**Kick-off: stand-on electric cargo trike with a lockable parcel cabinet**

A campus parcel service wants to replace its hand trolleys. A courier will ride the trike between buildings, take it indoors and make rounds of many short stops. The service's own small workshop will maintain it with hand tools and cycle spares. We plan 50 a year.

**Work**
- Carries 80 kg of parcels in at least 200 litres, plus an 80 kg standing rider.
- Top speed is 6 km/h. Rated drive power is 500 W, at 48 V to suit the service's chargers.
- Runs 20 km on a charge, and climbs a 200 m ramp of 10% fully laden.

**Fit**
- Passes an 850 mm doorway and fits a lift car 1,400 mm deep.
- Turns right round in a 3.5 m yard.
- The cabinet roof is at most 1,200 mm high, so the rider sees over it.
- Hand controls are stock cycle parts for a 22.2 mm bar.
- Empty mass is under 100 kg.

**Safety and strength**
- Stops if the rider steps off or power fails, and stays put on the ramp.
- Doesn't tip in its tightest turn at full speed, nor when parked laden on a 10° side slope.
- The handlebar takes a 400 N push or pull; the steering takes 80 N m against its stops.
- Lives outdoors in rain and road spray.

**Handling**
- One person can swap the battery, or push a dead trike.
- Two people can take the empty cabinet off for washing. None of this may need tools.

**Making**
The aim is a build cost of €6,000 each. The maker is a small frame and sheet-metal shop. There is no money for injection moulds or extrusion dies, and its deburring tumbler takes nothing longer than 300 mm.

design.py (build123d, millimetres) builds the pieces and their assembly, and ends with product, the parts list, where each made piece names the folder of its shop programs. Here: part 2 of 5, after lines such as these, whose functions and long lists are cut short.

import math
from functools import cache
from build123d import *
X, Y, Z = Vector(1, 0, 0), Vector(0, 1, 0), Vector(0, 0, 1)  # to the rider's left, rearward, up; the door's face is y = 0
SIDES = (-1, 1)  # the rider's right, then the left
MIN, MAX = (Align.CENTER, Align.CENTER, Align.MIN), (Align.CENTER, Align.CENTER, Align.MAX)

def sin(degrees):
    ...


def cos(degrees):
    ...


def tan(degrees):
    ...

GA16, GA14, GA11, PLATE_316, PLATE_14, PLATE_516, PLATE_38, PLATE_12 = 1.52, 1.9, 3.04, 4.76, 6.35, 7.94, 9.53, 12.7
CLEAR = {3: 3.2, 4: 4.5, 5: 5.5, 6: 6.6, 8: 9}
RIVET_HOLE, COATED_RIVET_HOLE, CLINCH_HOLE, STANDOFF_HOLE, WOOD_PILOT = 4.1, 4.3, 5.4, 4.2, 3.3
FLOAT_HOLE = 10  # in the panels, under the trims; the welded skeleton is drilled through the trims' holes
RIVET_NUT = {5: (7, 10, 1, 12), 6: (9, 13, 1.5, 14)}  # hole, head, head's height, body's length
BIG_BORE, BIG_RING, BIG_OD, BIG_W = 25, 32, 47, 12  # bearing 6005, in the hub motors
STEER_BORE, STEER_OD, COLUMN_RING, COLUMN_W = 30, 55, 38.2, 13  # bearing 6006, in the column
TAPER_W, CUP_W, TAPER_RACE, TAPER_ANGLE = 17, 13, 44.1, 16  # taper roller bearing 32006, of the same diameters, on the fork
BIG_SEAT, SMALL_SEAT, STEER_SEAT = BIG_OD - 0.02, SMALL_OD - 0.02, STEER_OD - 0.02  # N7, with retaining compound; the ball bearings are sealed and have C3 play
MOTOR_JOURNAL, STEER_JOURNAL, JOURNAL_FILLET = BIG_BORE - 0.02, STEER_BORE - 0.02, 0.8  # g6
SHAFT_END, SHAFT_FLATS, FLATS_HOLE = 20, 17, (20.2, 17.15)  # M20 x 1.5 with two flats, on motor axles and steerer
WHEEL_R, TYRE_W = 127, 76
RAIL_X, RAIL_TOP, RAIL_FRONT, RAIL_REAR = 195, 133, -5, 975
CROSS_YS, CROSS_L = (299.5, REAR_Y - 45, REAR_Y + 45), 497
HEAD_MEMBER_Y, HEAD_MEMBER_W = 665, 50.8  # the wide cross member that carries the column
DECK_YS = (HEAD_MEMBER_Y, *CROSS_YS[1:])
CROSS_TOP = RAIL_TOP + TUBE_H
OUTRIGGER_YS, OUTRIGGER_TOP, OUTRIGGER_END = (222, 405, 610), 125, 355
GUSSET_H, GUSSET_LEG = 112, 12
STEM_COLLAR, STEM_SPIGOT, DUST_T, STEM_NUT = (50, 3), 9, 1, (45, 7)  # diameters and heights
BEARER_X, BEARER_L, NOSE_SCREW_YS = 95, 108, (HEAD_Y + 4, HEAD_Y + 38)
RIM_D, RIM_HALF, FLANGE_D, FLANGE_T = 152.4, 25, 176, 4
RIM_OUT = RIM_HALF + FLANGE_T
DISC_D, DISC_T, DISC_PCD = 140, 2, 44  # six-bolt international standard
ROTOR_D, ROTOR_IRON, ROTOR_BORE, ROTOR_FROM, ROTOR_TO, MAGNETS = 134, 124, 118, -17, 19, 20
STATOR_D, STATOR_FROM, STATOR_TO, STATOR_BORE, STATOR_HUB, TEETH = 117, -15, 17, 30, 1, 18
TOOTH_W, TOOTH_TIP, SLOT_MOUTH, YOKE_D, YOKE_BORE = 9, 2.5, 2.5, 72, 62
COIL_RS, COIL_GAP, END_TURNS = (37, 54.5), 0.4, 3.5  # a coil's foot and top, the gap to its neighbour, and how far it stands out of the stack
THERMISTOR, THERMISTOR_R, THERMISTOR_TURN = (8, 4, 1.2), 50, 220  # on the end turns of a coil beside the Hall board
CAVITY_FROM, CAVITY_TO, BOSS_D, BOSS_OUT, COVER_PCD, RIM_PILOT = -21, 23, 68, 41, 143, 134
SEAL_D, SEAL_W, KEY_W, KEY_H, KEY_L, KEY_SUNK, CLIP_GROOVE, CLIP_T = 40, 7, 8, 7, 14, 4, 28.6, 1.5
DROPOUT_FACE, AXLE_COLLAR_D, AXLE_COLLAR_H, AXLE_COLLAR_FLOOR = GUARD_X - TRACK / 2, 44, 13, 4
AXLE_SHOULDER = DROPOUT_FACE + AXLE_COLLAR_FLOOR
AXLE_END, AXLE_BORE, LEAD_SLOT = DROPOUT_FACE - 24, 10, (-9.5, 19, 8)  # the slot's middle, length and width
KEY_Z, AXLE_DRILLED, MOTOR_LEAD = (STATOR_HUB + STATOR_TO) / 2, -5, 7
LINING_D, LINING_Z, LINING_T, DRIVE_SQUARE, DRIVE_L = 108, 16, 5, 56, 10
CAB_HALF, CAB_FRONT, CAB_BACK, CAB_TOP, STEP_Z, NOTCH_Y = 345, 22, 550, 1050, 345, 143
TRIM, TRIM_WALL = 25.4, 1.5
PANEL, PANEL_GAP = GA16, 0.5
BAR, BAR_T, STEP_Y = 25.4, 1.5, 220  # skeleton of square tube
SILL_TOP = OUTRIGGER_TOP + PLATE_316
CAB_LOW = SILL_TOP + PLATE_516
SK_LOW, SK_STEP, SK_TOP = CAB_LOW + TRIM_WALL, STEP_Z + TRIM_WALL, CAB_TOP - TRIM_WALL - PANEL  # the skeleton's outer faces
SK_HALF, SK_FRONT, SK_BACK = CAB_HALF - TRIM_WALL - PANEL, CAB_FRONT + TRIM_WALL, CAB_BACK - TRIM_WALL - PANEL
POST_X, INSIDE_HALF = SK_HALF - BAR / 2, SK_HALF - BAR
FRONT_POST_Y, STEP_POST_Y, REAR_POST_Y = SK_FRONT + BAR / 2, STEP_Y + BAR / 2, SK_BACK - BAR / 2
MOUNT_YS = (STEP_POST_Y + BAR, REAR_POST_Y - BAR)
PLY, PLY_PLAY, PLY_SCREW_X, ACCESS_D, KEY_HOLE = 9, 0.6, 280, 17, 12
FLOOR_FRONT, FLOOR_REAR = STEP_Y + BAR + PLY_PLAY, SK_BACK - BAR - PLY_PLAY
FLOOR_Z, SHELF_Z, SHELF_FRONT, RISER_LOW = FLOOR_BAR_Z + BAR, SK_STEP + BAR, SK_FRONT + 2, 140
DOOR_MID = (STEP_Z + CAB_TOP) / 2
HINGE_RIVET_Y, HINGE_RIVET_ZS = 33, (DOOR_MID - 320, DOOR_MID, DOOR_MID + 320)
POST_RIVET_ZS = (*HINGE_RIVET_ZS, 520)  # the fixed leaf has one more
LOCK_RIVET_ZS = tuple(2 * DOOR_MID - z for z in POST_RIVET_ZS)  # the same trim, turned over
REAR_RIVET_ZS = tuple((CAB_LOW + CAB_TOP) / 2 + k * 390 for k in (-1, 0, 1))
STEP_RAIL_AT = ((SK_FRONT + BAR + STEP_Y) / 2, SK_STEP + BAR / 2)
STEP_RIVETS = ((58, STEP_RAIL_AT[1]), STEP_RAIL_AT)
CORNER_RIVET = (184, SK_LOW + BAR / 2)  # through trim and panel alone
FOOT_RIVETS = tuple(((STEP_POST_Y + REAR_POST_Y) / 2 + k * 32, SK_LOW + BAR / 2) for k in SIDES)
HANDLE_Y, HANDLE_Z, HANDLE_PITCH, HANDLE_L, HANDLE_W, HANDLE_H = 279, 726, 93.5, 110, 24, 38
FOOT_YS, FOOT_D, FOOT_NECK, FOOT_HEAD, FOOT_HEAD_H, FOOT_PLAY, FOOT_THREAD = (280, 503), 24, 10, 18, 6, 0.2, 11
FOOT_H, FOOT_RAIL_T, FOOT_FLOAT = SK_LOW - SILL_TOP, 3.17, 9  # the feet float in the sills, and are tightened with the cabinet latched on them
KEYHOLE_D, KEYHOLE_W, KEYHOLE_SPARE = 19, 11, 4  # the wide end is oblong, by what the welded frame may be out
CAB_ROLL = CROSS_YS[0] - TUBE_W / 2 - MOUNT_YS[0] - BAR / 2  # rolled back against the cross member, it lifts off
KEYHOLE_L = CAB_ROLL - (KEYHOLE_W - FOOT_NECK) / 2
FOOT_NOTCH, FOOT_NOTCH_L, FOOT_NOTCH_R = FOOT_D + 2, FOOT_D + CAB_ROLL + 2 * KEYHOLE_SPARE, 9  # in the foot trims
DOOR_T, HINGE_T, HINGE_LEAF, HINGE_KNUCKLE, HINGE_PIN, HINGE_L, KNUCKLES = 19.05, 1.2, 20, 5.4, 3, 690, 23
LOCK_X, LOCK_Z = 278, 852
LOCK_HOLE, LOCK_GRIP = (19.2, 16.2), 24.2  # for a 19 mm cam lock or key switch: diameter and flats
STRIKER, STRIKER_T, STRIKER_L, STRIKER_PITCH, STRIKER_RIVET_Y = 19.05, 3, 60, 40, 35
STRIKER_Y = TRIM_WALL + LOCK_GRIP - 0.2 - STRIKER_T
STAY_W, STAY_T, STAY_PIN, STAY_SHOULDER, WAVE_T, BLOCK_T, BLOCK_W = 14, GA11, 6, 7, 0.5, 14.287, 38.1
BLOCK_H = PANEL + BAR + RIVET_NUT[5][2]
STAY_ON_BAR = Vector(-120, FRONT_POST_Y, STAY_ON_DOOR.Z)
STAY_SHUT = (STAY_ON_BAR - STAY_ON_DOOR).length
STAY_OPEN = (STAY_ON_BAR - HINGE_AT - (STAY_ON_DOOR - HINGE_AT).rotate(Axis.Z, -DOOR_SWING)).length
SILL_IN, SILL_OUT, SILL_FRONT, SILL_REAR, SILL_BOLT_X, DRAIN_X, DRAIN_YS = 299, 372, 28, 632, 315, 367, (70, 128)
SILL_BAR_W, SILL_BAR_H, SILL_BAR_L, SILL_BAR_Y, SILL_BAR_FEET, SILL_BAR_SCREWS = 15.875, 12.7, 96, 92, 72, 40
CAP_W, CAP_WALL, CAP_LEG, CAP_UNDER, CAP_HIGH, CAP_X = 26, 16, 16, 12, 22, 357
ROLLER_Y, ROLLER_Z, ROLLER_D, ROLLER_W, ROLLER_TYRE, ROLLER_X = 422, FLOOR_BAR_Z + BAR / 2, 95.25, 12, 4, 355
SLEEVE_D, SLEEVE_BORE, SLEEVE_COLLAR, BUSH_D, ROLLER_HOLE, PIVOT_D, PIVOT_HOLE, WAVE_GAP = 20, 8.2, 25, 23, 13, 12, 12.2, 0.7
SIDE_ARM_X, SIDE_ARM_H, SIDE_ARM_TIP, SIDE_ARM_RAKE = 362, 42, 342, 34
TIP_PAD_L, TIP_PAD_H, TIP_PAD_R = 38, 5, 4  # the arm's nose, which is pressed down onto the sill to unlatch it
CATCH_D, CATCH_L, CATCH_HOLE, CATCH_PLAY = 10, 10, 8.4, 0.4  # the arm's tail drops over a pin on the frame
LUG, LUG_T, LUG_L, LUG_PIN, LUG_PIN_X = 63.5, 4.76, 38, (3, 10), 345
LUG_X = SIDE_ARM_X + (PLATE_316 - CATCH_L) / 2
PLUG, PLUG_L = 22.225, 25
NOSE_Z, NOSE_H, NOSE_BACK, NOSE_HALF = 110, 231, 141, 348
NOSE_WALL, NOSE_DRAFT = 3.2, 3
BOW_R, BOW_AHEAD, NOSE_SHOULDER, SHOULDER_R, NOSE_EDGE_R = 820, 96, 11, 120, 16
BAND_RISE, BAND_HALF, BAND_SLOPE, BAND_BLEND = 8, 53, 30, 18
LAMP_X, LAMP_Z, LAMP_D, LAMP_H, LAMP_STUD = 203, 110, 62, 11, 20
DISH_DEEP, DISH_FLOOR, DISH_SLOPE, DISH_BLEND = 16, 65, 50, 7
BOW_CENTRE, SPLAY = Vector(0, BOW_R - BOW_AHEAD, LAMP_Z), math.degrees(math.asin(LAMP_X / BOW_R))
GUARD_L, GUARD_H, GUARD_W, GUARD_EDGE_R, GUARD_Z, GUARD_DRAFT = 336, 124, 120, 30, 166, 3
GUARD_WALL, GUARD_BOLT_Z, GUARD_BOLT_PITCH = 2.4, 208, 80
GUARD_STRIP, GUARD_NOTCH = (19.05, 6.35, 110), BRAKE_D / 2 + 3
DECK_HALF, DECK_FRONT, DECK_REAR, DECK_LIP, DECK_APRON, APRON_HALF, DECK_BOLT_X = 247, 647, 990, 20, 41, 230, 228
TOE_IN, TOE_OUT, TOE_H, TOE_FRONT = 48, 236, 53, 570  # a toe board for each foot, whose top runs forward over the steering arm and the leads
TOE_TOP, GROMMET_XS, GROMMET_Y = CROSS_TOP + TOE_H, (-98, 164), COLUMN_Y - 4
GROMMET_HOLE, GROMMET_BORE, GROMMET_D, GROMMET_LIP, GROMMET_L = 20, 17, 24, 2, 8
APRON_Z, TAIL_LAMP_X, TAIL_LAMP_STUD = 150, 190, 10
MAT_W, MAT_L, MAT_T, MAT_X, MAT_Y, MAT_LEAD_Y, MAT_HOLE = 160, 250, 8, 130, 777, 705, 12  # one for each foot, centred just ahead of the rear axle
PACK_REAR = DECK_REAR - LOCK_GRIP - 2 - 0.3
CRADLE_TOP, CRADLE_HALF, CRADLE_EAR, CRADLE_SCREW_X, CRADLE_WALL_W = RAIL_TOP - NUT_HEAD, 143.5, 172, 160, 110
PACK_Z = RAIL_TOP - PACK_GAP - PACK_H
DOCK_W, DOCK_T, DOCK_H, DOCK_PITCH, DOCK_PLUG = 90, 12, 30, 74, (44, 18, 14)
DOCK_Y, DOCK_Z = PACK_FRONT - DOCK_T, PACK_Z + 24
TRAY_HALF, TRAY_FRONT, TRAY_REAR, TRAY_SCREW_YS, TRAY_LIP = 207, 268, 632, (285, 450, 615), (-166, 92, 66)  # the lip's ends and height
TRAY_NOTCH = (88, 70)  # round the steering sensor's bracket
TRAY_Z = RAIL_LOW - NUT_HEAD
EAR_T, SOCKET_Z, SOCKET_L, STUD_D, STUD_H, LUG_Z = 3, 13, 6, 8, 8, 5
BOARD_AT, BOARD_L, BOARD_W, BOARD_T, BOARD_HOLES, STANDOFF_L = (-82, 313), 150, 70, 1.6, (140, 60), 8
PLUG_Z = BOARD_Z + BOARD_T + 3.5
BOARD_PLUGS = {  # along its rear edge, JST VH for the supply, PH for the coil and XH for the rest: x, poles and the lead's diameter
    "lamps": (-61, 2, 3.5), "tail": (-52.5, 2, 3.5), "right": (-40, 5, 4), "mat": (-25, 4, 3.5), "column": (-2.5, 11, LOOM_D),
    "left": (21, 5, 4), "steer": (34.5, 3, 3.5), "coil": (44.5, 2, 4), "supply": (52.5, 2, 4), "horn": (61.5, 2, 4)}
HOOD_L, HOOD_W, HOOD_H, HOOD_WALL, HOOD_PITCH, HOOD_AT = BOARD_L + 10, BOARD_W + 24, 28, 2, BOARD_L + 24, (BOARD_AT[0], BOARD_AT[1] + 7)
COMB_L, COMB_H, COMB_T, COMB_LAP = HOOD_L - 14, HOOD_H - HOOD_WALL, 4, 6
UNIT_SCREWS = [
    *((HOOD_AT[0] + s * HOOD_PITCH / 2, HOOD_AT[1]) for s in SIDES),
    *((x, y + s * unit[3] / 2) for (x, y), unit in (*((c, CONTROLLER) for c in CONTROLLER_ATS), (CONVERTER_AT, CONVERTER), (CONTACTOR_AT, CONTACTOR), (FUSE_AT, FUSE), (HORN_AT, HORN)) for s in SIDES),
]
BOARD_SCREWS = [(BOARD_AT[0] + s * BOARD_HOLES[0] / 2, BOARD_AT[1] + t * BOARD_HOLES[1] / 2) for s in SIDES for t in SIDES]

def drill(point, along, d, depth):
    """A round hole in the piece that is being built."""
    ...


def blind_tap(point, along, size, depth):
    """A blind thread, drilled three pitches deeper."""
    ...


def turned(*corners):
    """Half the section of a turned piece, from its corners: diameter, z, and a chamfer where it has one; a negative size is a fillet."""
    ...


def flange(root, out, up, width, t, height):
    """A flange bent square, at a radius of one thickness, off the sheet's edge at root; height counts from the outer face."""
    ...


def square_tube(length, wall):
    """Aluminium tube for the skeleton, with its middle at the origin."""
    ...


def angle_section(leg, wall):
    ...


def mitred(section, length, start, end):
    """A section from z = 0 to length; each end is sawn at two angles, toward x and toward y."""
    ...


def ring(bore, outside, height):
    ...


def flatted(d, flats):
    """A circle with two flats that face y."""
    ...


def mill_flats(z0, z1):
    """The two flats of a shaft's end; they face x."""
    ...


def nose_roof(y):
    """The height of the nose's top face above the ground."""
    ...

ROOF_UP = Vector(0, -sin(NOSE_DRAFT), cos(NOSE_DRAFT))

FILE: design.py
def make_hub_cover():
    """Its spigot and flange are bedded in flange sealant."""
    floor, spigot = CAVITY_FROM - BIG_W, ROTOR_D
    with BuildPart() as cover:
        revolve(turned((SEAL_D, -BOSS_OUT, 0.5), (BOSS_D, -BOSS_OUT, 1), (BOSS_D, -RIM_OUT), (FLANGE_D, -RIM_OUT, 1), (FLANGE_D, -RIM_HALF, 1), (spigot, -RIM_HALF), (spigot, CAVITY_FROM, 0.5),
                       (BIG_SEAT, CAVITY_FROM, 0.5), (BIG_SEAT, floor), (SEAL_D, floor)), Axis.Z)
        with PolarLocations(COVER_PCD / 2, 8):
            Hole(CLEAR[4] / 2)
        with Locations((0, 0, -BOSS_OUT)), PolarLocations(DRIVE_SQUARE / 2, 4):  # the square that drives the brake
            Box(10, BOSS_D, DRIVE_L, align=(Align.MIN, Align.CENTER, Align.MIN), mode=Mode.SUBTRACT)
    return cover.part


def make_motor_axle():
    tip, groove = CAVITY_TO + BIG_W, STATOR_TO + CLIP_T + 0.1
    middle, length, width = LEAD_SLOT
    with BuildPart() as axle:
        revolve(turned((AXLE_BORE, AXLE_END, 0.5), (SHAFT_END, AXLE_END, 1.2), (SHAFT_END, AXLE_SHOULDER), (MOTOR_JOURNAL, AXLE_SHOULDER, 0.5), (MOTOR_JOURNAL, CAVITY_FROM), (BIG_RING, CAVITY_FROM, 0.3),
                       (BIG_RING, STATOR_HUB), (STATOR_BORE, STATOR_HUB), (STATOR_BORE, STATOR_TO), (CLIP_GROOVE, STATOR_TO), (CLIP_GROOVE, groove), (STATOR_BORE, groove),
                       (STATOR_BORE, CAVITY_TO, 0.5), (MOTOR_JOURNAL, CAVITY_TO), (MOTOR_JOURNAL, tip, 0.5), (0, tip), (0, AXLE_DRILLED + AXLE_BORE / 2 / tan(59)), (AXLE_BORE, AXLE_DRILLED)), Axis.Z)
        mill_flats(AXLE_END, AXLE_SHOULDER)
        with BuildSketch(Plane.YZ.offset(STATOR_BORE / 2 - KEY_SUNK)):  # seat for a DIN 6885 key
            with Locations((0, KEY_Z)):
                SlotOverall(KEY_L, KEY_W, rotation=90)
        extrude(amount=2 * KEY_SUNK, mode=Mode.SUBTRACT)
        with BuildSketch(Plane.YZ):  # the stator's lead goes into the bore here
            with Locations((0, middle)):
                SlotOverall(length, width, rotation=90)
        extrude(amount=-BIG_RING, mode=Mode.SUBTRACT)
    return axle.part


def make_axle_collar():
    """It takes the axle's narrow shoulder in a socket, and spreads its load on the dropout."""
    socket, hole = BIG_BORE + 0.03, SHAFT_END + 0.2
    with BuildPart() as collar:
        revolve(turned((hole, 0, 0.3), (AXLE_COLLAR_D, 0, 0.5), (AXLE_COLLAR_D, AXLE_COLLAR_H, 1), (socket, AXLE_COLLAR_H, 0.5), (socket, AXLE_COLLAR_FLOOR), (hole, AXLE_COLLAR_FLOOR)), Axis.Z)
    return collar.part


# Deck and trays


def make_deck():
    side, rear, toe = DECK_HALF - 2 * GA11, DECK_REAR - DECK_FRONT - 2 * GA11, (TOE_IN + TOE_OUT) / 2
    with BuildPart() as deck:
        with BuildSketch():
            Rectangle(2 * side, rear, align=(Align.CENTER, Align.MIN))
            RectangleRounded(84, 2 * (HEAD_MEMBER_Y + HEAD_MEMBER_W / 2 + GUSSET_LEG + 3 - DECK_FRONT), 4, mode=Mode.SUBTRACT)  # room for the gussets
            with Locations(*[(s * DECK_BOLT_X, y - DECK_FRONT) for s in SIDES for y in DECK_YS]):
                Circle(CLEAR[6] / 2, mode=Mode.SUBTRACT)
            with Locations(*[(s * MAT_X, MAT_LEAD_Y - DECK_FRONT) for s in SIDES]):
                Circle(MAT_HOLE / 2, mode=Mode.SUBTRACT)
        extrude(amount=GA11)
        for s in SIDES:
            add(flange((s * side, rear / 2 - 3, 0), X * s, Z, rear - 6, GA11, DECK_LIP + GA11))
            add(flange((s * toe, 0, 0), -Y, Z, TOE_OUT - TOE_IN, GA11, TOE_H - 2 * GA11))
            add(flange((s * toe, -GA11, TOE_H - 2 * GA11), Z, -Y, TOE_OUT - TOE_IN, GA11, DECK_FRONT - GA11 - TOE_FRONT))
        for x in GROMMET_XS:
            drill((x, GROMMET_Y - DECK_FRONT, TOE_H), -Z, GROMMET_HOLE, GA11)
        add(flange((0, rear, GA11), Y, -Z, 2 * APRON_HALF, GA11, DECK_APRON))
        with BuildSketch(Plane((0, DECK_REAR - DECK_FRONT, APRON_Z - CROSS_TOP), x_dir=Z, z_dir=-Y)):
            add(flatted(*LOCK_HOLE))
            with Locations((0, -TAIL_LAMP_X), (0, TAIL_LAMP_X)):
                Circle(TAIL_LAMP_STUD / 2 + 0.25)
        extrude(amount=GA11, mode=Mode.SUBTRACT)
    return deck.part


def make_battery_cradle():
    """A hat section in which the pack slides, with a front wall for the dock; drawn from the floor's front edge."""
    t, length, high = GA14, PACK_REAR - DOCK_Y - GA14 - 6, CRADLE_TOP - PACK_Z + GA14
    half = CRADLE_HALF - 2 * t
    with BuildPart() as cradle:
        with BuildSketch():
            Rectangle(2 * half, length, align=(Align.CENTER, Align.MIN))
        extrude(amount=t)
        add(flange((0, 0, 0), -Y, Z, CRADLE_WALL_W, t, 46))
        for s in SIDES:
            add(flange((s * half, length / 2 + 5, 0), X * s, Z, length - 10, t, high - 2 * t))
            add(flange((s * (CRADLE_HALF - t), length / 2 + 5, high - 2 * t), Z, X * s, length - 10, t, CRADLE_EAR - CRADLE_HALF + t))
            drill((s * DOCK_PITCH / 2, -t, DOCK_Z - PACK_Z + t), -Y, CLEAR[4], t)
        with BuildSketch(Plane.XY.offset(high)):  # slots set the pack's play against the lock's cam
            with Locations(*[(s * CRADLE_SCREW_X, y - DOCK_Y - t) for s in SIDES for y in CROSS_YS[1:]]):
                SlotCenterToCenter(5, CLEAR[6], rotation=90)
        extrude(amount=-t, mode=Mode.SUBTRACT)
        with BuildSketch(Plane.XZ):  # window for the dock's leads
            with Locations((0, DOCK_Z - PACK_Z + t)):
                SlotOverall(44, 18)
        extrude(amount=2 * t, mode=Mode.SUBTRACT)
    return cradle.part


def make_belly_tray():
    """Its lip stands behind the cabinet's riser and laps it, against the front wheel's spray."""
    left, right, high = TRAY_LIP
    with BuildPart() as tray:
        with BuildSketch():
            RectangleRounded(2 * TRAY_HALF, TRAY_REAR - TRAY_FRONT, 6, align=(Align.CENTER, Align.MIN))
            for d, points in ((CLEAR[6], [(s * RAIL_X, y) for s in SIDES for y in TRAY_SCREW_YS]), (CLINCH_HOLE, UNIT_SCREWS), (STANDOFF_HOLE, BOARD_SCREWS)):
                with Locations(*[(x, y - TRAY_FRONT) for x, y in points]):
                    Circle(d / 2, mode=Mode.SUBTRACT)
            with Locations((0, TRAY_REAR - TRAY_FRONT - 60)), GridLocations(240, 0, 2, 1):  # drains
                SlotOverall(30, 6, mode=Mode.SUBTRACT)
            with Locations((0, TRAY_REAR - TRAY_FRONT)):
                RectangleRounded(TRAY_NOTCH[0], 2 * TRAY_NOTCH[1], 6, mode=Mode.SUBTRACT)
        extrude(amount=GA14)
        add(flange(((left + right) / 2, 0, 0), -Y, Z, right - left, GA14, high))
    return tray.part


def make_board_hood():
    """It is bedded on the tray in silicone; the leads leave through the comb behind its window."""
    with BuildPart() as hood:
        with BuildSketch():
            RectangleRounded(HOOD_L, HOOD_W, 4)
        extrude(amount=HOOD_H)
        with BuildSketch():  # feet
            SlotCenterToCenter(HOOD_PITCH, 12)
        extrude(amount=EAR_T)
        with BuildSketch():
            RectangleRounded(HOOD_L - 2 * HOOD_WALL, HOOD_W - 2 * HOOD_WALL, 4 - HOOD_WALL)
        extrude(amount=HOOD_H - HOOD_WALL, mode=Mode.SUBTRACT)
        Box(COMB_L - 2 * COMB_LAP, HOOD_W, COMB_H - COMB_LAP, align=(Align.CENTER, Align.MIN, Align.MIN), mode=Mode.SUBTRACT)
        with GridLocations(HOOD_PITCH, 0, 2, 1):
            Hole(CLEAR[4] / 2)
    return hood.part


def make_lead_comb():
    """It closes round each lead. The knife cuts from its lower edge to the holes aren't drawn."""
    with BuildPart() as comb:
        with BuildSketch():
            Rectangle(COMB_L, COMB_H, align=(Align.CENTER, Align.MIN))
            for x, _, d in BOARD_PLUGS.values():
                with Locations((x, PLUG_Z - TRAY_Z)):
                    Circle(d / 2, mode=Mode.SUBTRACT)
        extrude(amount=COMB_T)
    return comb.part


def make_interlock_board():
    with BuildPart() as board:
        with BuildSketch():
            Rectangle(BOARD_L, BOARD_W)
            with GridLocations(*BOARD_HOLES, 2, 2):
                Circle(CLEAR[3] / 2, mode=Mode.SUBTRACT)
        extrude(amount=BOARD_T)
    return board.part


# Sills, rollers and side arms


def nose_flank(y):
    """Half the nose's width."""
    return NOSE_HALF - (NOSE_BACK - y) * tan(NOSE_DRAFT)


def sill_bar_place(side):
    """The middle of the bar's face that lies on the nose: x points outward, z along it."""
    out = Vector(side * cos(NOSE_DRAFT), -sin(NOSE_DRAFT), 0)
    return Plane((side * nose_flank(SILL_BAR_Y), SILL_BAR_Y, SILL_TOP + SILL_BAR_H / 2), x_dir=out, z_dir=out.cross(Z))


def sill_bar_feet(side):
    return [sill_bar_place(side).from_local_coords((SILL_BAR_W / 2, -SILL_BAR_H / 2, s * SILL_BAR_FEET / 2)) for s in SIDES]


def sill_bar_screws(side):
    return [sill_bar_place(side).from_local_coords((0, 0, s * SILL_BAR_SCREWS / 2)) for s in SIDES]


def make_sill():
    """The left one as it lies; the right one is the same plate turned over."""
    notch = NOSE_BACK + 3
    with BuildPart() as sill:
        with BuildSketch() as outline:
            Polygon((nose_flank(SILL_FRONT) + 0.5, SILL_FRONT), (SILL_OUT, SILL_FRONT), (SILL_OUT, SILL_REAR), (SILL_IN, SILL_REAR), (SILL_IN, notch), (nose_flank(notch) + 0.5, notch), align=None)
            fillet(outline.vertices().group_by(Axis.Y)[-1], 3)
            with Locations(*[(SILL_BOLT_X, y) for y in OUTRIGGER_YS]):
                Circle(CLEAR[6] / 2, mode=Mode.SUBTRACT)
            with Locations(*[(POST_X, y) for y in FOOT_YS]):
                Circle(FOOT_FLOAT / 2, mode=Mode.SUBTRACT)
            with Locations(*[(p.X, p.Y) for p in sill_bar_feet(1)]):
                Circle(CLEAR[4] / 2, mode=Mode.SUBTRACT)
        extrude(amount=PLATE_316)
        for y in DRAIN_YS:
            drill((DRAIN_X, y, 0), Z, 4, PLATE_316)
        drill((CAP_X, SILL_FRONT + CAP_LEG / 2, 0), Z, 4, PLATE_316)
        drill((LUG_PIN_X, OUTRIGGER_YS[2], 0), Z, LUG_PIN[0], PLATE_316)
    return sill.part


def make_sill_bar():
    with BuildPart() as bar:
        Box(SILL_BAR_W, SILL_BAR_H, SILL_BAR_L, align=(Align.MIN, Align.CENTER, Align.CENTER))
        for s in SIDES:  # the screws come from below and from inside the nose
            blind_tap((SILL_BAR_W / 2, -SILL_BAR_H / 2, s * SILL_BAR_FEET / 2), Y, 4, 8.5)
            blind_tap((0, 0, s * SILL_BAR_SCREWS / 2), X, 4, 10)
    return bar.part


def make_sill_cap():
    """Drawn from the sill's lower front edge."""
    with BuildPart() as cap:
        with BuildSketch() as outline:
            with Locations((0, (CAP_LEG - CAP_WALL) / 2)):
                RectangleRounded(CAP_W, CAP_WALL + CAP_LEG, 3)
        extrude(amount=CAP_HIGH - CAP_UNDER)
        extrude(outline.sketch, amount=-CAP_UNDER)
        Box(2 * CAP_W, 2 * CAP_LEG, CAP_HIGH, align=(Align.CENTER, Align.MIN, Align.MIN), mode=Mode.SUBTRACT)
        drill((0, CAP_LEG / 2, 0), -Z, CLEAR[4], CAP_UNDER)
    return cap.part


def make_side_arm():
    """The cabinet's latch, drawn about the roller's axle, on which it swings."""
    tip, tail, half = SIDE_ARM_TIP - ROLLER_Y, OUTRIGGER_YS[2] - ROLLER_Y, SIDE_ARM_H / 2
    with BuildPart() as arm:
        with BuildSketch() as outline:
            Polygon((tip, -half), (tip + TIP_PAD_L, -half), (tip + TIP_PAD_L + 2 * TIP_PAD_H, TIP_PAD_H - half), (tail + 24, TIP_PAD_H - half), (tail + 24, half), (tip + SIDE_ARM_RAKE, half), align=None)
            SlotArc(CenterArc((0, -CATCH_PLAY / 2), tail, 0, -10, mode=Mode.PRIVATE), CATCH_D + CATCH_PLAY, mode=Mode.SUBTRACT)  # an arc about the axle, so no pull lifts it off its pin
            fillet(outline.vertices().filter_by_position(Axis.Y, -half - 1, -half / 2), TIP_PAD_R)
            fillet(outline.vertices().group_by(Axis.Y)[-1], 14)
            Circle(PIVOT_HOLE / 2, mode=Mode.SUBTRACT)
        extrude(amount=PLATE_316)
    return arm.part


def make_arm_lug():
    """It carries the latch's pin; a spring pin keeps it from turning on its bolt."""
    with BuildPart() as lug:
        extrude(angle_section(LUG, LUG_T), amount=LUG_L / 2, both=True)
        drill((LUG_X - SILL_BOLT_X, 0, 0), Y, CLEAR[6], LUG_T)
        drill((LUG_X - LUG_PIN_X, 0, 0), Y, LUG_PIN[0], LUG_T)
        drill((0, ROLLER_Z - SILL_TOP, 0), X, CATCH_HOLE, LUG_T)
    return lug.part


def make_cabinet_foot():
    """The foot rail stands on its collar and is held down and guided by its head."""
    under = FOOT_H + FOOT_RAIL_T + FOOT_PLAY
    with BuildPart() as foot:
        revolve(turned((0, 0), (FOOT_D, 0, 0.3), (FOOT_D, FOOT_H, 0.5), (FOOT_NECK, FOOT_H), (FOOT_NECK, under), (FOOT_HEAD, under), (FOOT_HEAD, under + FOOT_HEAD_H, 3.5), (0, under + FOOT_HEAD_H)), Axis.Z)
        blind_tap((0, 0, 0), Z, 6, FOOT_THREAD)
    return foot.part


def make_roller():
    d, half = ROLLER_D - 2 * ROLLER_TYRE, ROLLER_W / 2
    with BuildPart() as roller:
        revolve(turned((BUSH_D, -half), (d, -half, 0.5), (d, half, 0.5), (BUSH_D, half, 0.5)), Axis.Z)
    return roller.part


def make_roller_tyre():
    return ring(ROLLER_D - 2 * ROLLER_TYRE, ROLLER_D, ROLLER_W - 2)


def make_roller_sleeve():
    """Drawn from the side panel. The roller runs on its middle, and the arm swings on its end against a wave washer."""
    panel, d = SK_HALF + PANEL, SLEEVE_D - 0.05
    collar, step, length = ROLLER_X - ROLLER_W / 2 - 0.3 - panel, SIDE_ARM_X - WAVE_GAP - panel, SIDE_ARM_X + PLATE_316 - panel
    with BuildPart() as sleeve:
        revolve(turned((SLEEVE_BORE, 0), (SLEEVE_COLLAR, 0, 0.5), (SLEEVE_COLLAR, collar, 0.3), (d, collar), (d, step, 0.4), (PIVOT_D, step), (PIVOT_D, length, 0.3), (SLEEVE_BORE, length)), Axis.Z)
    return sleeve.part


# The cabinet's skeleton and floor


def skeleton_bar(length, holes=(), wall=BAR_T):
    """holes: the face, the place across and along it, and the diameter."""
    with BuildPart() as bar:
        add(square_tube(length, wall))
        for face, across, along, d in holes:
            drill(face * BAR / 2 + Z.cross(face) * across + Z * along, -face, d, wall)
    return bar.part


def make_hinge_post():
    middle = (SK_STEP + SK_TOP) / 2
    return skeleton_bar(SK_TOP - SK_STEP, [(-X, FRONT_POST_Y - HINGE_RIVET_Y, z - middle, RIVET_HOLE) for z in POST_RIVET_ZS])


def make_lock_post():
    middle = (SK_STEP + SK_TOP) / 2
    return skeleton_bar(SK_TOP - SK_STEP, [(-X, FRONT_POST_Y - STRIKER_RIVET_Y, LOCK_Z + s * STRIKER_PITCH / 2 - middle, RIVET_HOLE) for s in SIDES]
                        + [(X, HINGE_RIVET_Y - FRONT_POST_Y, z - middle, RIVET_HOLE) for z in LOCK_RIVET_ZS])


def make_rear_post():
    return skeleton_bar(SK_TOP - SK_LOW, [(Y, 0, z - (SK_LOW + SK_TOP) / 2, RIVET_HOLE) for z in REAR_RIVET_ZS])


def make_step_post():
    return skeleton_bar(SHELF_Z - SK_LOW)


def make_top_rail():
    return skeleton_bar(REAR_POST_Y - FRONT_POST_Y - BAR)


def make_handle_rail():
    """It backs the side handle, whose screws go in through its inner wall."""
    places = [HANDLE_Y + s * HANDLE_PITCH / 2 - (FRONT_POST_Y + REAR_POST_Y) / 2 for s in SIDES]
    return skeleton_bar(REAR_POST_Y - FRONT_POST_Y - BAR, [(face, 0, along, d) for along in places for face, d in ((X, CLEAR[6]), (-X, KEY_HOLE))])


def make_step_rail():
    return skeleton_bar(STEP_POST_Y - FRONT_POST_Y - BAR, [(X, 0, y - STEP_RAIL_AT[0], RIVET_HOLE) for y, _ in STEP_RIVETS])

def make_foot_rail():
    """Its y points down and its z rearward. The rivets' holes go right through, so that it serves both sides."""
    middle = (STEP_POST_Y + REAR_POST_Y) / 2
    with BuildPart() as rail:
        add(skeleton_bar(REAR_POST_Y - STEP_POST_Y - BAR, [(X * s, 0, y - middle, RIVET_HOLE) for s in SIDES for y, _ in FOOT_RIVETS], FOOT_RAIL_T))
        with BuildSketch(Plane.ZX.offset(BAR / 2)), Locations(*[(y - CAB_ROLL - middle, 0) for y in FOOT_YS]):
            SlotCenterToCenter(KEYHOLE_SPARE, KEYHOLE_D)
            with Locations((KEYHOLE_L / 2, 0)):
                SlotCenterToCenter(KEYHOLE_L, KEYHOLE_W)
        extrude(amount=-FOOT_RAIL_T, mode=Mode.SUBTRACT)
    return rail.part


def make_lintel():
    return skeleton_bar(2 * INSIDE_HALF, [(-Y, 0, STAY_ON_BAR.X, RIVET_NUT[5][0])])


def make_rear_bar():
    return skeleton_bar(2 * INSIDE_HALF)


def make_shelf_bar():
    return skeleton_bar(2 * INSIDE_HALF, [(Y, 0, s * PLY_SCREW_X, WOOD_PILOT) for s in SIDES])


def make_mount_bar():
    return skeleton_bar(2 * SK_HALF, [(Y, 0, s * PLY_SCREW_X, WOOD_PILOT) for s in SIDES])


def make_axle_bar():
    return skeleton_bar(2 * SK_HALF)


def make_axle_plug():
    with BuildPart() as plug:
        Box(PLUG, PLUG, PLUG_L, align=MIN)
        Hole(8 / 2)
    return plug.part


def board(half, front, rear, screw_ys=()):
    """A sheet of varnished plywood, drawn from its front edge."""
    with BuildPart() as sheet:
        with BuildSketch():
            RectangleRounded(2 * (half - PLY_PLAY), rear - front, 3, align=(Align.CENTER, Align.MIN))
        extrude(amount=PLY)
        for s in SIDES:
            for y in screw_ys:
                drill((s * PLY_SCREW_X, y - front, 0), Z, CLEAR[4], PLY)
    return sheet.part


def make_floor():
    """It reaches from panel to panel."""
    return board(SK_HALF, FLOOR_FRONT, FLOOR_REAR, MOUNT_YS)


def make_shelf():
    """A key reaches the nose's screws through it, so that the nose comes off with the cabinet in place."""
    with BuildPart() as shelf:
        add(board(INSIDE_HALF, SHELF_FRONT, STEP_Y + BAR, (FRONT_POST_Y, STEP_POST_Y)))
        with Locations(*[(s * BEARER_X, y - SHELF_FRONT) for s in SIDES for y in NOSE_SCREW_YS]):
            Hole(ACCESS_D / 2)
    return shelf.part


def make_riser():
    """It runs on below the floor, as the front wheel's splash board."""
    return board(INSIDE_HALF, RISER_LOW, SK_STEP)


# The cabinet's skin


def make_side_panel():
    """Drawn from the cabinet's lower front corner as if it had no notch; both sides take the same sheet. One close hole places it, and all others have room."""
    front, back, low, step, top, notch = SK_FRONT + PANEL_GAP, SK_BACK, SK_LOW + PANEL_GAP, SK_STEP + PANEL_GAP, SK_TOP, NOTCH_Y + TRIM_WALL + PANEL_GAP
    with BuildPart() as panel:
        with BuildSketch():
            with Locations((-CAB_FRONT, -CAB_LOW)):
                Polygon((front, step), (notch, step), (notch, low), (back, low), (back, top), (front, top), align=None)
                for d, points in ((COATED_RIVET_HOLE, [CORNER_RIVET]), (ROLLER_HOLE, [(ROLLER_Y, ROLLER_Z)]), (FLOAT_HOLE, [(HANDLE_Y + s * HANDLE_PITCH / 2, HANDLE_Z) for s in SIDES]),
                                  (FLOAT_HOLE, [*STEP_RIVETS, *FOOT_RIVETS, *((HINGE_RIVET_Y, z) for z in sorted({*POST_RIVET_ZS, *LOCK_RIVET_ZS}))])):
                    with Locations(*points):
                        Circle(d / 2, mode=Mode.SUBTRACT)
        extrude(amount=PANEL)
    return panel.part


def make_rear_panel():
    with BuildPart() as panel:
        with BuildSketch():
            Rectangle(2 * (SK_HALF + PANEL - PANEL_GAP), SK_TOP - SK_LOW - 2 * PANEL_GAP)
            with Locations(*[(s * POST_X, z - (SK_LOW + SK_TOP) / 2) for s in SIDES for z in REAR_RIVET_ZS]):
                Circle(FLOAT_HOLE / 2, mode=Mode.SUBTRACT)
        extrude(amount=PANEL)
    return panel.part


def make_roof():
    with BuildPart() as roof:
        with BuildSketch():
            Rectangle(2 * (SK_HALF + PANEL - PANEL_GAP), SK_BACK + PANEL - SK_FRONT - 2 * PANEL_GAP)
        extrude(amount=PANEL)
    return roof.part


CORNER = ((45, 45), (-45, -45))
TRIMS = {  # length, and the mitres at its start and end
    "cross": (2 * CAB_HALF, *CORNER),
    "top": (CAB_BACK - CAB_FRONT, *CORNER),
    "front": (CAB_TOP - STEP_Z, *CORNER),
    "rear": (CAB_TOP - CAB_LOW, *CORNER),
    "step": (NOTCH_Y - CAB_FRONT, (45, 45), (45, 0)),
    "notch": (STEP_Z - CAB_LOW, (-45, 0), (-45, 0)),
    "foot": (CAB_BACK - NOTCH_Y, (45, 0), (-45, -45)),
}


def trim(kind, rivets=()):
    """Aluminium angle with its corner on z; rivets are places across and along its x leg."""
    with BuildPart() as angle:
        add(mitred(angle_section(TRIM, TRIM_WALL), *TRIMS[kind]))
        for across, along in rivets:
            drill((across, 0, along), Y, RIVET_HOLE, TRIM_WALL)
    return angle.part


def left_hand(right, kind):
    with BuildPart() as left:
        add(right)
        mirror(about=Plane.XY.offset(TRIMS[kind][0] / 2), mode=Mode.REPLACE)
    return left.part


def make_cross_trim():
    return trim("cross")


def make_top_trim():
    return trim("top")


def make_front_trim():
    return trim("front", [(HINGE_RIVET_Y - CAB_FRONT, z - STEP_Z) for z in LOCK_RIVET_ZS])


def make_rear_trim():
    return trim("rear", [(CAB_HALF - POST_X, z - CAB_LOW) for z in REAR_RIVET_ZS])


def make_right_step_trim():
    return trim("step", [(z - STEP_Z, y - CAB_FRONT) for y, z in STEP_RIVETS])


def make_left_step_trim():
    return left_hand(make_right_step_trim(), "step")


def make_right_notch_trim():
    return trim("notch")


def make_left_notch_trim():
    return left_hand(make_right_notch_trim(), "notch")


def make_right_foot_trim():
    with BuildPart() as angle:
        add(trim("foot", [(z - CAB_LOW, y - NOTCH_Y) for y, z in (CORNER_RIVET, *FOOT_RIVETS)]))
        with BuildSketch(Plane.YZ), Locations(*[(CAB_HALF - POST_X + FOOT_NOTCH / 2, y - CAB_ROLL / 2 - NOTCH_Y) for y in FOOT_YS]):  # room for the feet
            RectangleRounded(2 * FOOT_NOTCH, FOOT_NOTCH_L, FOOT_NOTCH_R)
        extrude(amount=TRIM_WALL, mode=Mode.SUBTRACT)
    return angle.part


def make_left_foot_trim():
    return left_hand(make_right_foot_trim(), "foot")


# Door


def door_channel(length):
    """Aluminium channel with its back on z, mitred at both ends."""
    with BuildSketch() as section:
        Rectangle(DOOR_T, TRIM, align=(Align.CENTER, Align.MIN))
        with Locations((0, TRIM_WALL)):
            Rectangle(DOOR_T - 2 * TRIM_WALL, TRIM, align=(Align.CENTER, Align.MIN), mode=Mode.SUBTRACT)
    return mitred(section.sketch, length, (0, 45), (0, -45))


def make_door_rail():
    return door_channel(2 * CAB_HALF)


def make_lock_stile():
    return door_channel(CAB_TOP - STEP_Z)


def make_hinge_stile():
    with BuildPart() as stile:
        add(door_channel(CAB_TOP - STEP_Z))
        for z in HINGE_RIVET_ZS:
            drill((0, 0, z - STEP_Z), Y, RIVET_HOLE, TRIM_WALL)
    return stile.part


def make_door_panel():
    inset = TRIM_WALL + PANEL_GAP
    with BuildPart() as panel:
        with BuildSketch():
            Rectangle(2 * (CAB_HALF - inset), CAB_TOP - STEP_Z - 2 * inset)
            with Locations((LOCK_X, LOCK_Z - DOOR_MID)):
                add(flatted(*LOCK_HOLE), mode=Mode.SUBTRACT)
        extrude(amount=PANEL)
    return panel.part


def make_striker():
    with BuildPart() as striker:
        extrude(angle_section(STRIKER, STRIKER_T), amount=STRIKER_L / 2, both=True)
        for s in SIDES:
            drill((STRIKER_RIVET_Y - STRIKER_Y, 0, s * STRIKER_PITCH / 2), Y, RIVET_HOLE, STRIKER_T)
    return striker.part


def make_stay_block():
    with BuildPart() as block:
        Box(BLOCK_W, BLOCK_T, BLOCK_H, align=MIN)
        blind_tap((0, 0, 0), Z, 5, 12)
    return block.part


def make_door_stay():
    """Its slot ends where the door is fully open. Wave washers press it between nylon washers, so that the door stays where it is left."""
    near, slot = STAY_SHUT - 3, STAY_PIN + 0.3
    with BuildPart() as stay:
        with BuildSketch():
            with Locations((STAY_OPEN / 2, 0)):
                SlotCenterToCenter(STAY_OPEN, STAY_W)
            Circle(slot / 2, mode=Mode.SUBTRACT)
            with Locations(((near + STAY_OPEN - 0.15) / 2, 0)):
                SlotCenterToCenter(STAY_OPEN - 0.15 - near, slot, mode=Mode.SUBTRACT)
        extrude(amount=STAY_T)
    return stay.part


# Nose and mudguards


def lamp_axis(side):
    """At the bow's centre, with z through a lamp and x upward."""
    return Plane(BOW_CENTRE, x_dir=Z, z_dir=(-Y).rotate(Axis.Z, side * SPLAY))


def lamp_seat(side):
    return lamp_axis(side).offset(BOW_R + BAND_RISE - DISH_DEEP)


def nose_band(inset):
    """The raised band that joins the lamps."""
    skin, crest, run = BOW_R - inset, BAND_HALF - inset * tan(BAND_SLOPE / 2), 20 / tan(BAND_SLOPE)
    ends = [Plane(BOW_CENTRE, x_dir=Z, z_dir=Z.cross(lamp_axis(s).z_dir)) for s in SIDES]
    with BuildSketch() as flank:
        Polygon((0, skin - 12), (crest + run, skin - 12), (crest - run, skin + 28), (0, skin + 28), align=None)
    with BuildPart() as band:
        with BuildSketch(ends[0]):
            add(flank.sketch)
            mirror(about=Plane.YZ)
        revolve(axis=Axis(BOW_CENTRE, Z), revolution_arc=2 * SPLAY)
        for s, end in zip(SIDES, ends):
            with BuildSketch(end):
                add(flank.sketch)
            revolve(axis=Axis(BOW_CENTRE, lamp_axis(s).z_dir * -s), revolution_arc=180)
        with Locations(BOW_CENTRE):
            Sphere(skin + BAND_RISE, mode=Mode.INTERSECT)
        fillet(band.edges(Select.NEW), BAND_BLEND - inset)
    return band.part


@cache
def nose_body(inset, past):
    """The nose as a solid, so far inside its skin, and run on past its lower and rear edges."""
    lean, back, ahead, skin = tan(NOSE_DRAFT), NOSE_BACK + past, 150, BOW_R - inset
    half, brow = NOSE_HALF - inset / cos(NOSE_DRAFT), NOSE_H - inset / cos(NOSE_DRAFT) - NOSE_BACK * lean
    wide, narrow = half + past * lean, half - (NOSE_BACK + ahead) * lean
    with BuildPart() as nose:
        with BuildSketch(Plane.YZ) as side:
            Polygon((back, -past), (back, brow + back * lean), (0, brow), (-ahead, brow - ahead * tan(NOSE_SHOULDER)), (-ahead, -past), align=None)
            fillet(side.vertices().filter_by_position(Axis.X, -1, 1), SHOULDER_R - inset)
        extrude(amount=400, both=True)
        with BuildSketch(Plane.XY.offset(-past)):
            Polygon((wide, back), (-wide, back), (-narrow, -ahead), (narrow, -ahead), align=None)
        extrude(amount=300, mode=Mode.INTERSECT)
        with Locations(BOW_CENTRE):
            Sphere(skin, mode=Mode.INTERSECT)
        corners = [e for e in nose.edges() if e.center().Z > 0 and e.center().Y < NOSE_BACK]
        fillet([e for e in corners if e.geom_type != GeomType.LINE or abs((e % 0).X) < 0.5], NOSE_EDGE_R - inset)
        add(nose_band(inset))
        fillet([e for e in nose.edges(Select.NEW) if abs((e @ 0.5 - BOW_CENTRE).length - skin) < 0.01], BAND_BLEND + inset)
        for s in SIDES:
            with Locations(lamp_seat(s).offset(-inset)):
                floor = DISH_FLOOR / 2 + inset * tan(DISH_SLOPE / 2)
                Cone(floor, floor + 30 / tan(DISH_SLOPE), 30, align=MIN, mode=Mode.SUBTRACT)
            fillet([e for e in nose.edges(Select.NEW) if abs((e @ 0.5 - BOW_CENTRE).length - skin - BAND_RISE) < 0.01], DISH_BLEND - inset)
    return nose.part


NOSE_HOLES = [  # place, direction and diameter: for the lamps, and for the screws in its top and flanks
    *((lamp_seat(s).origin, -lamp_seat(s).z_dir, LAMP_STUD + 0.5) for s in SIDES),
    *((Vector(s * BEARER_X, y, nose_roof(y) - NOSE_Z), -ROOF_UP, CLEAR[6]) for s in SIDES for y in NOSE_SCREW_YS),
    *((p - Z * NOSE_Z, -sill_bar_place(s).x_dir, CLEAR[4]) for s in SIDES for p in sill_bar_screws(s)),
]


def make_nose():
    with BuildPart() as nose:
        add(nose_body(0, 10))
        add(nose_body(NOSE_WALL, 20), mode=Mode.SUBTRACT)
        split(bisect_by=Plane.XY)
        split(bisect_by=Plane.XZ.offset(-NOSE_BACK))
        for point, along, d in NOSE_HOLES:
            drill(point - along, along, d, NOSE_WALL + 2)
    return nose.part


@cache
def guard_body(inset, past):
    """The mudguard as a solid, so far inside its skin, and run on past its lower edge."""
    r, half, lean = ((GUARD_L / 2) ** 2 + GUARD_H**2) / (2 * GUARD_H), GUARD_W / 2 - inset / cos(GUARD_DRAFT), tan(GUARD_DRAFT)
    with BuildPart() as guard:
        with BuildSketch(Plane.YZ):
            with Locations((0, GUARD_H - r)):
                Circle(r - inset)
        extrude(amount=GUARD_W, both=True)
        with BuildSketch(Plane.XZ):
            Polygon((-half - past * lean, -past), (half + past * lean, -past), (half - r * lean, r), (-half + r * lean, r), align=None)
        extrude(amount=2 * r, both=True, mode=Mode.INTERSECT)
        fillet([e for e in guard.edges() if e.center().Z > 0 and abs(e.center().X) > 1], GUARD_EDGE_R - inset)
    return guard.part


GUARD_SEAT = Pos(-GUARD_W / 2, 0, 0) * Rot(0, GUARD_DRAFT, 0)  # the foot of the inboard wall, with z up that wall
GUARD_HOLES = [((GUARD_SEAT * Pos(0, s * GUARD_BOLT_PITCH / 2, GUARD_BOLT_Z - GUARD_Z)).position, GUARD_SEAT.x_axis.direction, CLEAR[6]) for s in SIDES]
GUARD_AXLE = (GUARD_SEAT * Pos(0, 0, WHEEL_R - GUARD_Z)).position


def make_mudguard():
    with BuildPart() as guard:
        add(guard_body(0, 10))
        add(guard_body(GUARD_WALL, 20), mode=Mode.SUBTRACT)
        split(bisect_by=Plane.XY)
        for point, along, d in GUARD_HOLES:
            drill(point - along, along, d, GUARD_WALL + 2)
        drill(GUARD_AXLE, X, 2 * GUARD_NOTCH, GUARD_W / 4)  # room for the brake
    return guard.part


def make_guard_strip():
    """Bonded inside the mudguard, it takes both screws."""
    high, thick, length = GUARD_STRIP
    with BuildPart() as strip:
        Box(high, thick, length)
        for s in SIDES:
            drill((0, thick / 2, s * GUARD_BOLT_PITCH / 2), -Y, 6, thick)
    return strip.part


# Bought fasteners and bearings

SCREW_HEADS = {  # diameter or width across flats, height, key
    "ISO4762": {4: (7, 4, 3), 5: (8.5, 5, 4), 6: (10, 6, 5), 8: (13, 8, 6)},
    "ISO7380": {3: (5.7, 1.65, 2), 4: (7.6, 2.2, 2.5), 5: (9.5, 2.75, 3), 6: (10.5, 3.3, 4), 8: (14, 4.4, 5)},
    "ISO4017": {8: (13, 5.3, 0), 10: (16, 6.4, 0)},
    "TAPPING": {2.9: (5.5, 2.4, 0), 4.2: (8, 3.5, 0)},
}
NUTS = {6: (10, 5.2, 7), 8: (13, 6.8, 6.8), 10: (16, 5, 5), 12: (18, 10.8, 14.4), 20: (30, 10, 10)}  # across flats, hexagon's height, whole height


@cache
def make_screw(standard, d, length):
    head, high, key = SCREW_HEADS[standard][d]
    with BuildPart() as screw:
        if standard == "ISO4017":
            with BuildSketch():
                RegularPolygon(head / 2, 6, major_radius=False)
            extrude(amount=high)
        else:
            Cylinder(head / 2, high, align=MIN)
            fillet(screw.edges().sort_by(Axis.Z)[-1], high * {"ISO4762": 0.08, "ISO7380": 0.84, "TAPPING": 0.5}[standard])
        if key:
            with BuildSketch(Plane.XY.offset(high)):
                RegularPolygon(key / 2, 6, major_radius=False)
            extrude(amount=-0.55 * high, mode=Mode.SUBTRACT)
        Cylinder(d / 2, length, align=MAX)
    return screw.part


@cache
def hexagon_nut(d, flats, hexagon, high):
    with BuildPart() as nut:
        with BuildSketch():
            RegularPolygon(flats / 2, 6, major_radius=False)
        extrude(amount=hexagon)
        Cylinder(0.45 * flats, high, align=MIN)
        Hole(d / 2)
    return nut.part


def make_nut(d):
    return hexagon_nut(d, *NUTS[d])


@cache
def make_rivet_nut(d):
    hole, head, high, length = RIVET_NUT[d]
    with BuildPart() as nut:
        revolve(turned((d, high), (head, high), (head, 0), (hole - 0.1, 0), (hole - 0.1, -length, 0.4), (d, -length)), Axis.Z)
    return nut.part


@cache
def make_blind_rivet(grip):
    """A 4 mm dome rivet as set."""
    with BuildPart() as rivet:
        revolve(turned((0, 0.5), (2.4, 0.5), (2.4, 1.7), (5.4, 1.4), (8.4, 0.6), (8.4, 0), (4, 0), (4, -grip), (5.8, -grip), (5.8, -grip - 2), (3.7, -grip - 5), (0, -grip - 5)), Axis.Z)
    return rivet.part


def make_clinch_nut():
    with BuildPart() as nut:
        revolve(turned((4, 2), (7.9, 2), (7.9, 0), (CLINCH_HOLE, 0), (CLINCH_HOLE, -0.9), (4, -0.9)), Axis.Z)
    return nut.part


def shoulder_screw(d, shoulder, head, high, size, threaded):
    """Drawn from the shoulder's foot."""
    with BuildPart() as screw:
        revolve(turned((0, shoulder + high), (head, shoulder + high, 0.5), (head, shoulder), (d, shoulder), (d, 0), (size, 0), (size, -threaded, 0.6), (0, -threaded)), Axis.Z)
        with BuildSketch(Plane.XY.offset(shoulder + high)):
            RegularPolygon(d / 4, 6, major_radius=False)
        extrude(amount=-0.4 * d, mode=Mode.SUBTRACT)
    return screw.part


def make_stay_pin():
    return shoulder_screw(STAY_PIN, STAY_SHOULDER, 10, 4.5, 5, 9.5)


def make_catch_pin():
    return shoulder_screw(CATCH_D, CATCH_L, 16, 7, 8, 13)


def make_lug_pin():
    d, length = LUG_PIN
    with BuildPart() as pin:
        revolve(turned((0.6 * d, 0), (d, 0, 0.4), (d, length, 0.4), (0.6 * d, length)), Axis.Z)
        Box(d, 0.5, length, align=(Align.MIN, Align.CENTER, Align.MIN), mode=Mode.SUBTRACT)
    return pin.part


def make_parallel_key():
    with BuildPart() as key:
        with BuildSketch():
            SlotOverall(KEY_L, KEY_W)
        extrude(amount=KEY_H)
    return key.part


def make_circlip():
    with BuildPart() as clip:
        add(ring(CLIP_GROOVE, CLIP_GROOVE + 7, CLIP_T))
        Box(4.2, CLIP_GROOVE, 2 * CLIP_T, align=(Align.CENTER, Align.MAX, Align.CENTER), mode=Mode.SUBTRACT)
    return clip.part


def make_shaft_seal():
    with BuildPart() as seal:
        revolve(turned((29, 0), (SEAL_D, 0, 0.5), (SEAL_D, SEAL_W, 0.5), (36, SEAL_W), (36, 2), (29, 2), (29, 6.5), (28, 6.5), (BIG_BORE - 0.6, 5), (28, 2)), Axis.Z)
    return seal.part


def make_lead_seal():
    with BuildPart() as bush:
        revolve(turned((MOTOR_LEAD, 0), (AXLE_BORE + 0.6, 0), (AXLE_BORE + 0.6, 10, 0.8), (MOTOR_LEAD, 10)), Axis.Z)
    return bush.part


def make_roller_bush():
    return ring(SLEEVE_D, BUSH_D, ROLLER_W)


def make_column_inner_ring():
    with BuildPart() as inner:
        revolve(turned((STEER_BORE, 0, 1), (COLUMN_RING, 0), (COLUMN_RING, COLUMN_W), (STEER_BORE, COLUMN_W, 1)), Axis.Z)
    return inner.part


def taper_race(z):
    """The diameter of the cup's raceway, so far from its back."""
    return TAPER_RACE + 2 * z * tan(TAPER_ANGLE)


def make_taper_cup():
    with BuildPart() as cup:
        revolve(turned((TAPER_RACE, 0), (STEER_OD, 0, 1), (STEER_OD, CUP_W), (taper_race(CUP_W), CUP_W)), Axis.Z)
    return cup.part


def make_taper_cone():
    """The inner ring, with its rollers and cage drawn as one band."""
    cage = TAPER_W - 2
    with BuildPart() as cone:
        revolve(turned((STEER_BORE, 0), (35.5, 0), (35.5, 2), (taper_race(2) - 0.08, 2), (taper_race(CUP_W) - 0.08, CUP_W), (49, cage), (43, cage), (43, TAPER_W), (STEER_BORE, TAPER_W, 1)), Axis.Z)
    return cone.part


def make_dust_seal():
    return ring(STEER_BORE + 2, STEER_SEAT - 0.08, DUST_T)


def make_stem_nut():
    d, high = STEM_NUT
    with BuildPart() as nut:
        add(ring(STEER_BORE, d, high))
        with PolarLocations(d / 2, 4):
            Box(4, 5, high, align=MIN, mode=Mode.SUBTRACT)
    return nut.part


ROD_END_D = 10  # bore in the ball (H7)
ROD_END_TH = 10  # thread
ROD_END_PITCH = 1.5  # thread pitch
ROD_END_B = 14  # ball width
ROD_END_C = 10.5  # eye width
ROD_END_HEAD = 28  # eye diameter
ROD_END_BALL = 19.05  # ball diameter
ROD_END_H = 48  # ball's centre to the end of the stud
ROD_END_TL = 29  # thread length


def make_rod_end_body():
    with BuildPart() as body:
        with Locations(Location((0, 0, 0), (90, 0, 0))):
            Cylinder(ROD_END_HEAD / 2, ROD_END_C)
        fillet(body.edges().filter_by(GeomType.CIRCLE), ROD_END_C * 0.15)
        with BuildSketch(Plane.XZ):  # half of the neck and stud, turned about z
            with BuildLine():
                Polyline((0, -ROD_END_BALL / 4 - ROD_END_HEAD / 4), (ROD_END_TH * 0.58, -ROD_END_BALL / 4 - ROD_END_HEAD / 4), (ROD_END_TH * 0.56, -ROD_END_HEAD / 2 - ROD_END_PITCH), (ROD_END_TH / 2, ROD_END_TL - ROD_END_H), (ROD_END_TH / 2, ROD_END_PITCH - ROD_END_H), (ROD_END_TH / 2 - ROD_END_PITCH * 0.7, -ROD_END_H), (0, -ROD_END_H), close=True)
            make_face()
        revolve(axis=Axis.Z)
        with Locations(Location((0, ROD_END_C / 2, 0), (90, 0, 0)), Location((0, -ROD_END_C / 2, 0), (90, 0, 0))):
            Cylinder(ROD_END_BALL * 0.35 + ROD_END_HEAD * 0.15, ROD_END_C * 0.1, mode=Mode.SUBTRACT)  # the race lies a little below the eye's faces
        Sphere(ROD_END_BALL / 2 + 0.03, mode=Mode.SUBTRACT)
    return body.part


def make_rod_end_ball():
    with BuildPart() as ball:
        Sphere(ROD_END_BALL / 2)
        Box(ROD_END_BALL, ROD_END_B, ROD_END_BALL, mode=Mode.INTERSECT)
        with Locations(Location((0, 0, 0), (90, 0, 0))):
            Cylinder(ROD_END_D / 2, ROD_END_B, mode=Mode.SUBTRACT)
    return ball.part


# Bought parts of the wheels and the brake


@cache
def make_tyre():
    """A 10 x 3 tyre, filled with foam. The rim stretches its beads and its flanges squeeze them."""
    seat, bead, lip, half = RIM_D / 2 - 0.5, RIM_HALF + 1, FLANGE_D / 2 + 0.5, TYRE_W / 2
    with BuildPart() as tyre:
        with BuildSketch(Plane.XZ):
            with BuildLine():
                Polyline((lip, bead), (seat, bead), (seat, -bead), (lip, -bead))
                for s in SIDES:
                    ThreePointArc((lip, s * bead), (103, s * half), (118, s * 30))
                ThreePointArc((118, -30), (WHEEL_R, 0), (118, 30))
            make_face()
            with Locations((WHEEL_R, -9), (WHEEL_R, 9)):
                Rectangle(8, 4, mode=Mode.SUBTRACT)
        revolve(axis=Axis.Z)
        with Locations((0, 0, -30), (0, 0, 30)), PolarLocations(WHEEL_R - 3, 24, 7.5):
            Box(18, 6, 24, mode=Mode.SUBTRACT)
    return tyre.part


def make_magnet_ring():
    with BuildPart() as rotor:
        with BuildSketch(Plane.XY.offset(ROTOR_FROM)):
            Circle(ROTOR_D / 2)
            with PolarLocations(ROTOR_BORE / 2, MAGNETS):  # the gaps between the magnets
                Rectangle(ROTOR_IRON - ROTOR_BORE, 2, mode=Mode.SUBTRACT)
            Circle(ROTOR_BORE / 2, mode=Mode.SUBTRACT)
        extrude(amount=ROTOR_TO - ROTOR_FROM)
    return rotor.part


def make_stator():
    """The laminated core on its pressed carrier."""
    with BuildPart() as core:
        with BuildSketch(Plane.XY.offset(STATOR_FROM)):
            Circle(STATOR_D / 2)
            with PolarLocations(STATOR_D / 2, TEETH, 180 / TEETH):
                Rectangle(8, SLOT_MOUTH, mode=Mode.SUBTRACT)
            Circle(STATOR_D / 2 - TOOTH_TIP, mode=Mode.SUBTRACT)
            with PolarLocations(YOKE_BORE / 2, TEETH):
                Rectangle((STATOR_D - TOOTH_TIP - YOKE_BORE) / 2, TOOTH_W, align=(Align.MIN, Align.CENTER))
            Circle(YOKE_D / 2)
            Circle(YOKE_BORE / 2, mode=Mode.SUBTRACT)
        extrude(amount=STATOR_TO - STATOR_FROM)
        revolve(turned((STATOR_BORE, STATOR_HUB), (YOKE_BORE + 2, STATOR_HUB), (YOKE_BORE + 2, STATOR_HUB + 4), (46, STATOR_HUB + 4), (46, STATOR_TO), (STATOR_BORE, STATOR_TO)), Axis.Z)
        Box(STATOR_BORE / 2 + KEY_H - KEY_SUNK + 0.3, KEY_W, 2 * STATOR_TO, align=(Align.MIN, Align.CENTER, Align.CENTER), mode=Mode.SUBTRACT)
    return core.part


def make_winding():
    """Eighteen coils that taper with their slots, and the ring of links that joins them."""
    stack, middle = STATOR_TO - STATOR_FROM, (STATOR_FROM + STATOR_TO) / 2
    with BuildPart() as winding:
        with BuildSketch(Plane.XY.offset(middle)), PolarLocations(0, TEETH):
            Polygon(*[(r, s * (r * tan(180 / TEETH) - COIL_GAP / 2)) for s in SIDES for r in COIL_RS[::-s]], align=None)
        extrude(amount=stack / 2 + END_TURNS, both=True)
        with Locations((0, 0, middle)), PolarLocations(YOKE_D / 2, TEETH):
            Box((STATOR_D - YOKE_D) / 2, TOOTH_W, stack, align=(Align.MIN, Align.CENTER, Align.CENTER), mode=Mode.SUBTRACT)
        with Locations((0, 0, STATOR_FROM - 3)):
            add(ring(84, 92, 2))
    return winding.part


def make_hall_board():
    with BuildPart() as board:
        with BuildSketch(Plane.XY.offset(STATOR_FROM - 4.7)):
            SlotArc(CenterArc((0, 0), 52, 150, 60, mode=Mode.PRIVATE), 10)
        extrude(amount=1.2)
    return board.part


def make_winding_thermistor():
    with BuildPart() as thermistor:
        with Locations((0, 0, STATOR_FROM - END_TURNS)), PolarLocations(THERMISTOR_R, 1, THERMISTOR_TURN):
            Box(*THERMISTOR, align=MAX)
    return thermistor.part


def make_brake_disc():
    with BuildPart() as disc:
        with BuildSketch():
            Circle(DISC_D / 2)
            Circle(17, mode=Mode.SUBTRACT)
            with PolarLocations(DISC_PCD / 2, 6):
                Circle(2.6, mode=Mode.SUBTRACT)
            with PolarLocations(42, 6, 30):
                SlotOverall(32, 22, rotation=70, mode=Mode.SUBTRACT)
            with PolarLocations(63, 18):
                Circle(2.5, mode=Mode.SUBTRACT)
        extrude(amount=DISC_T)
    return disc.part
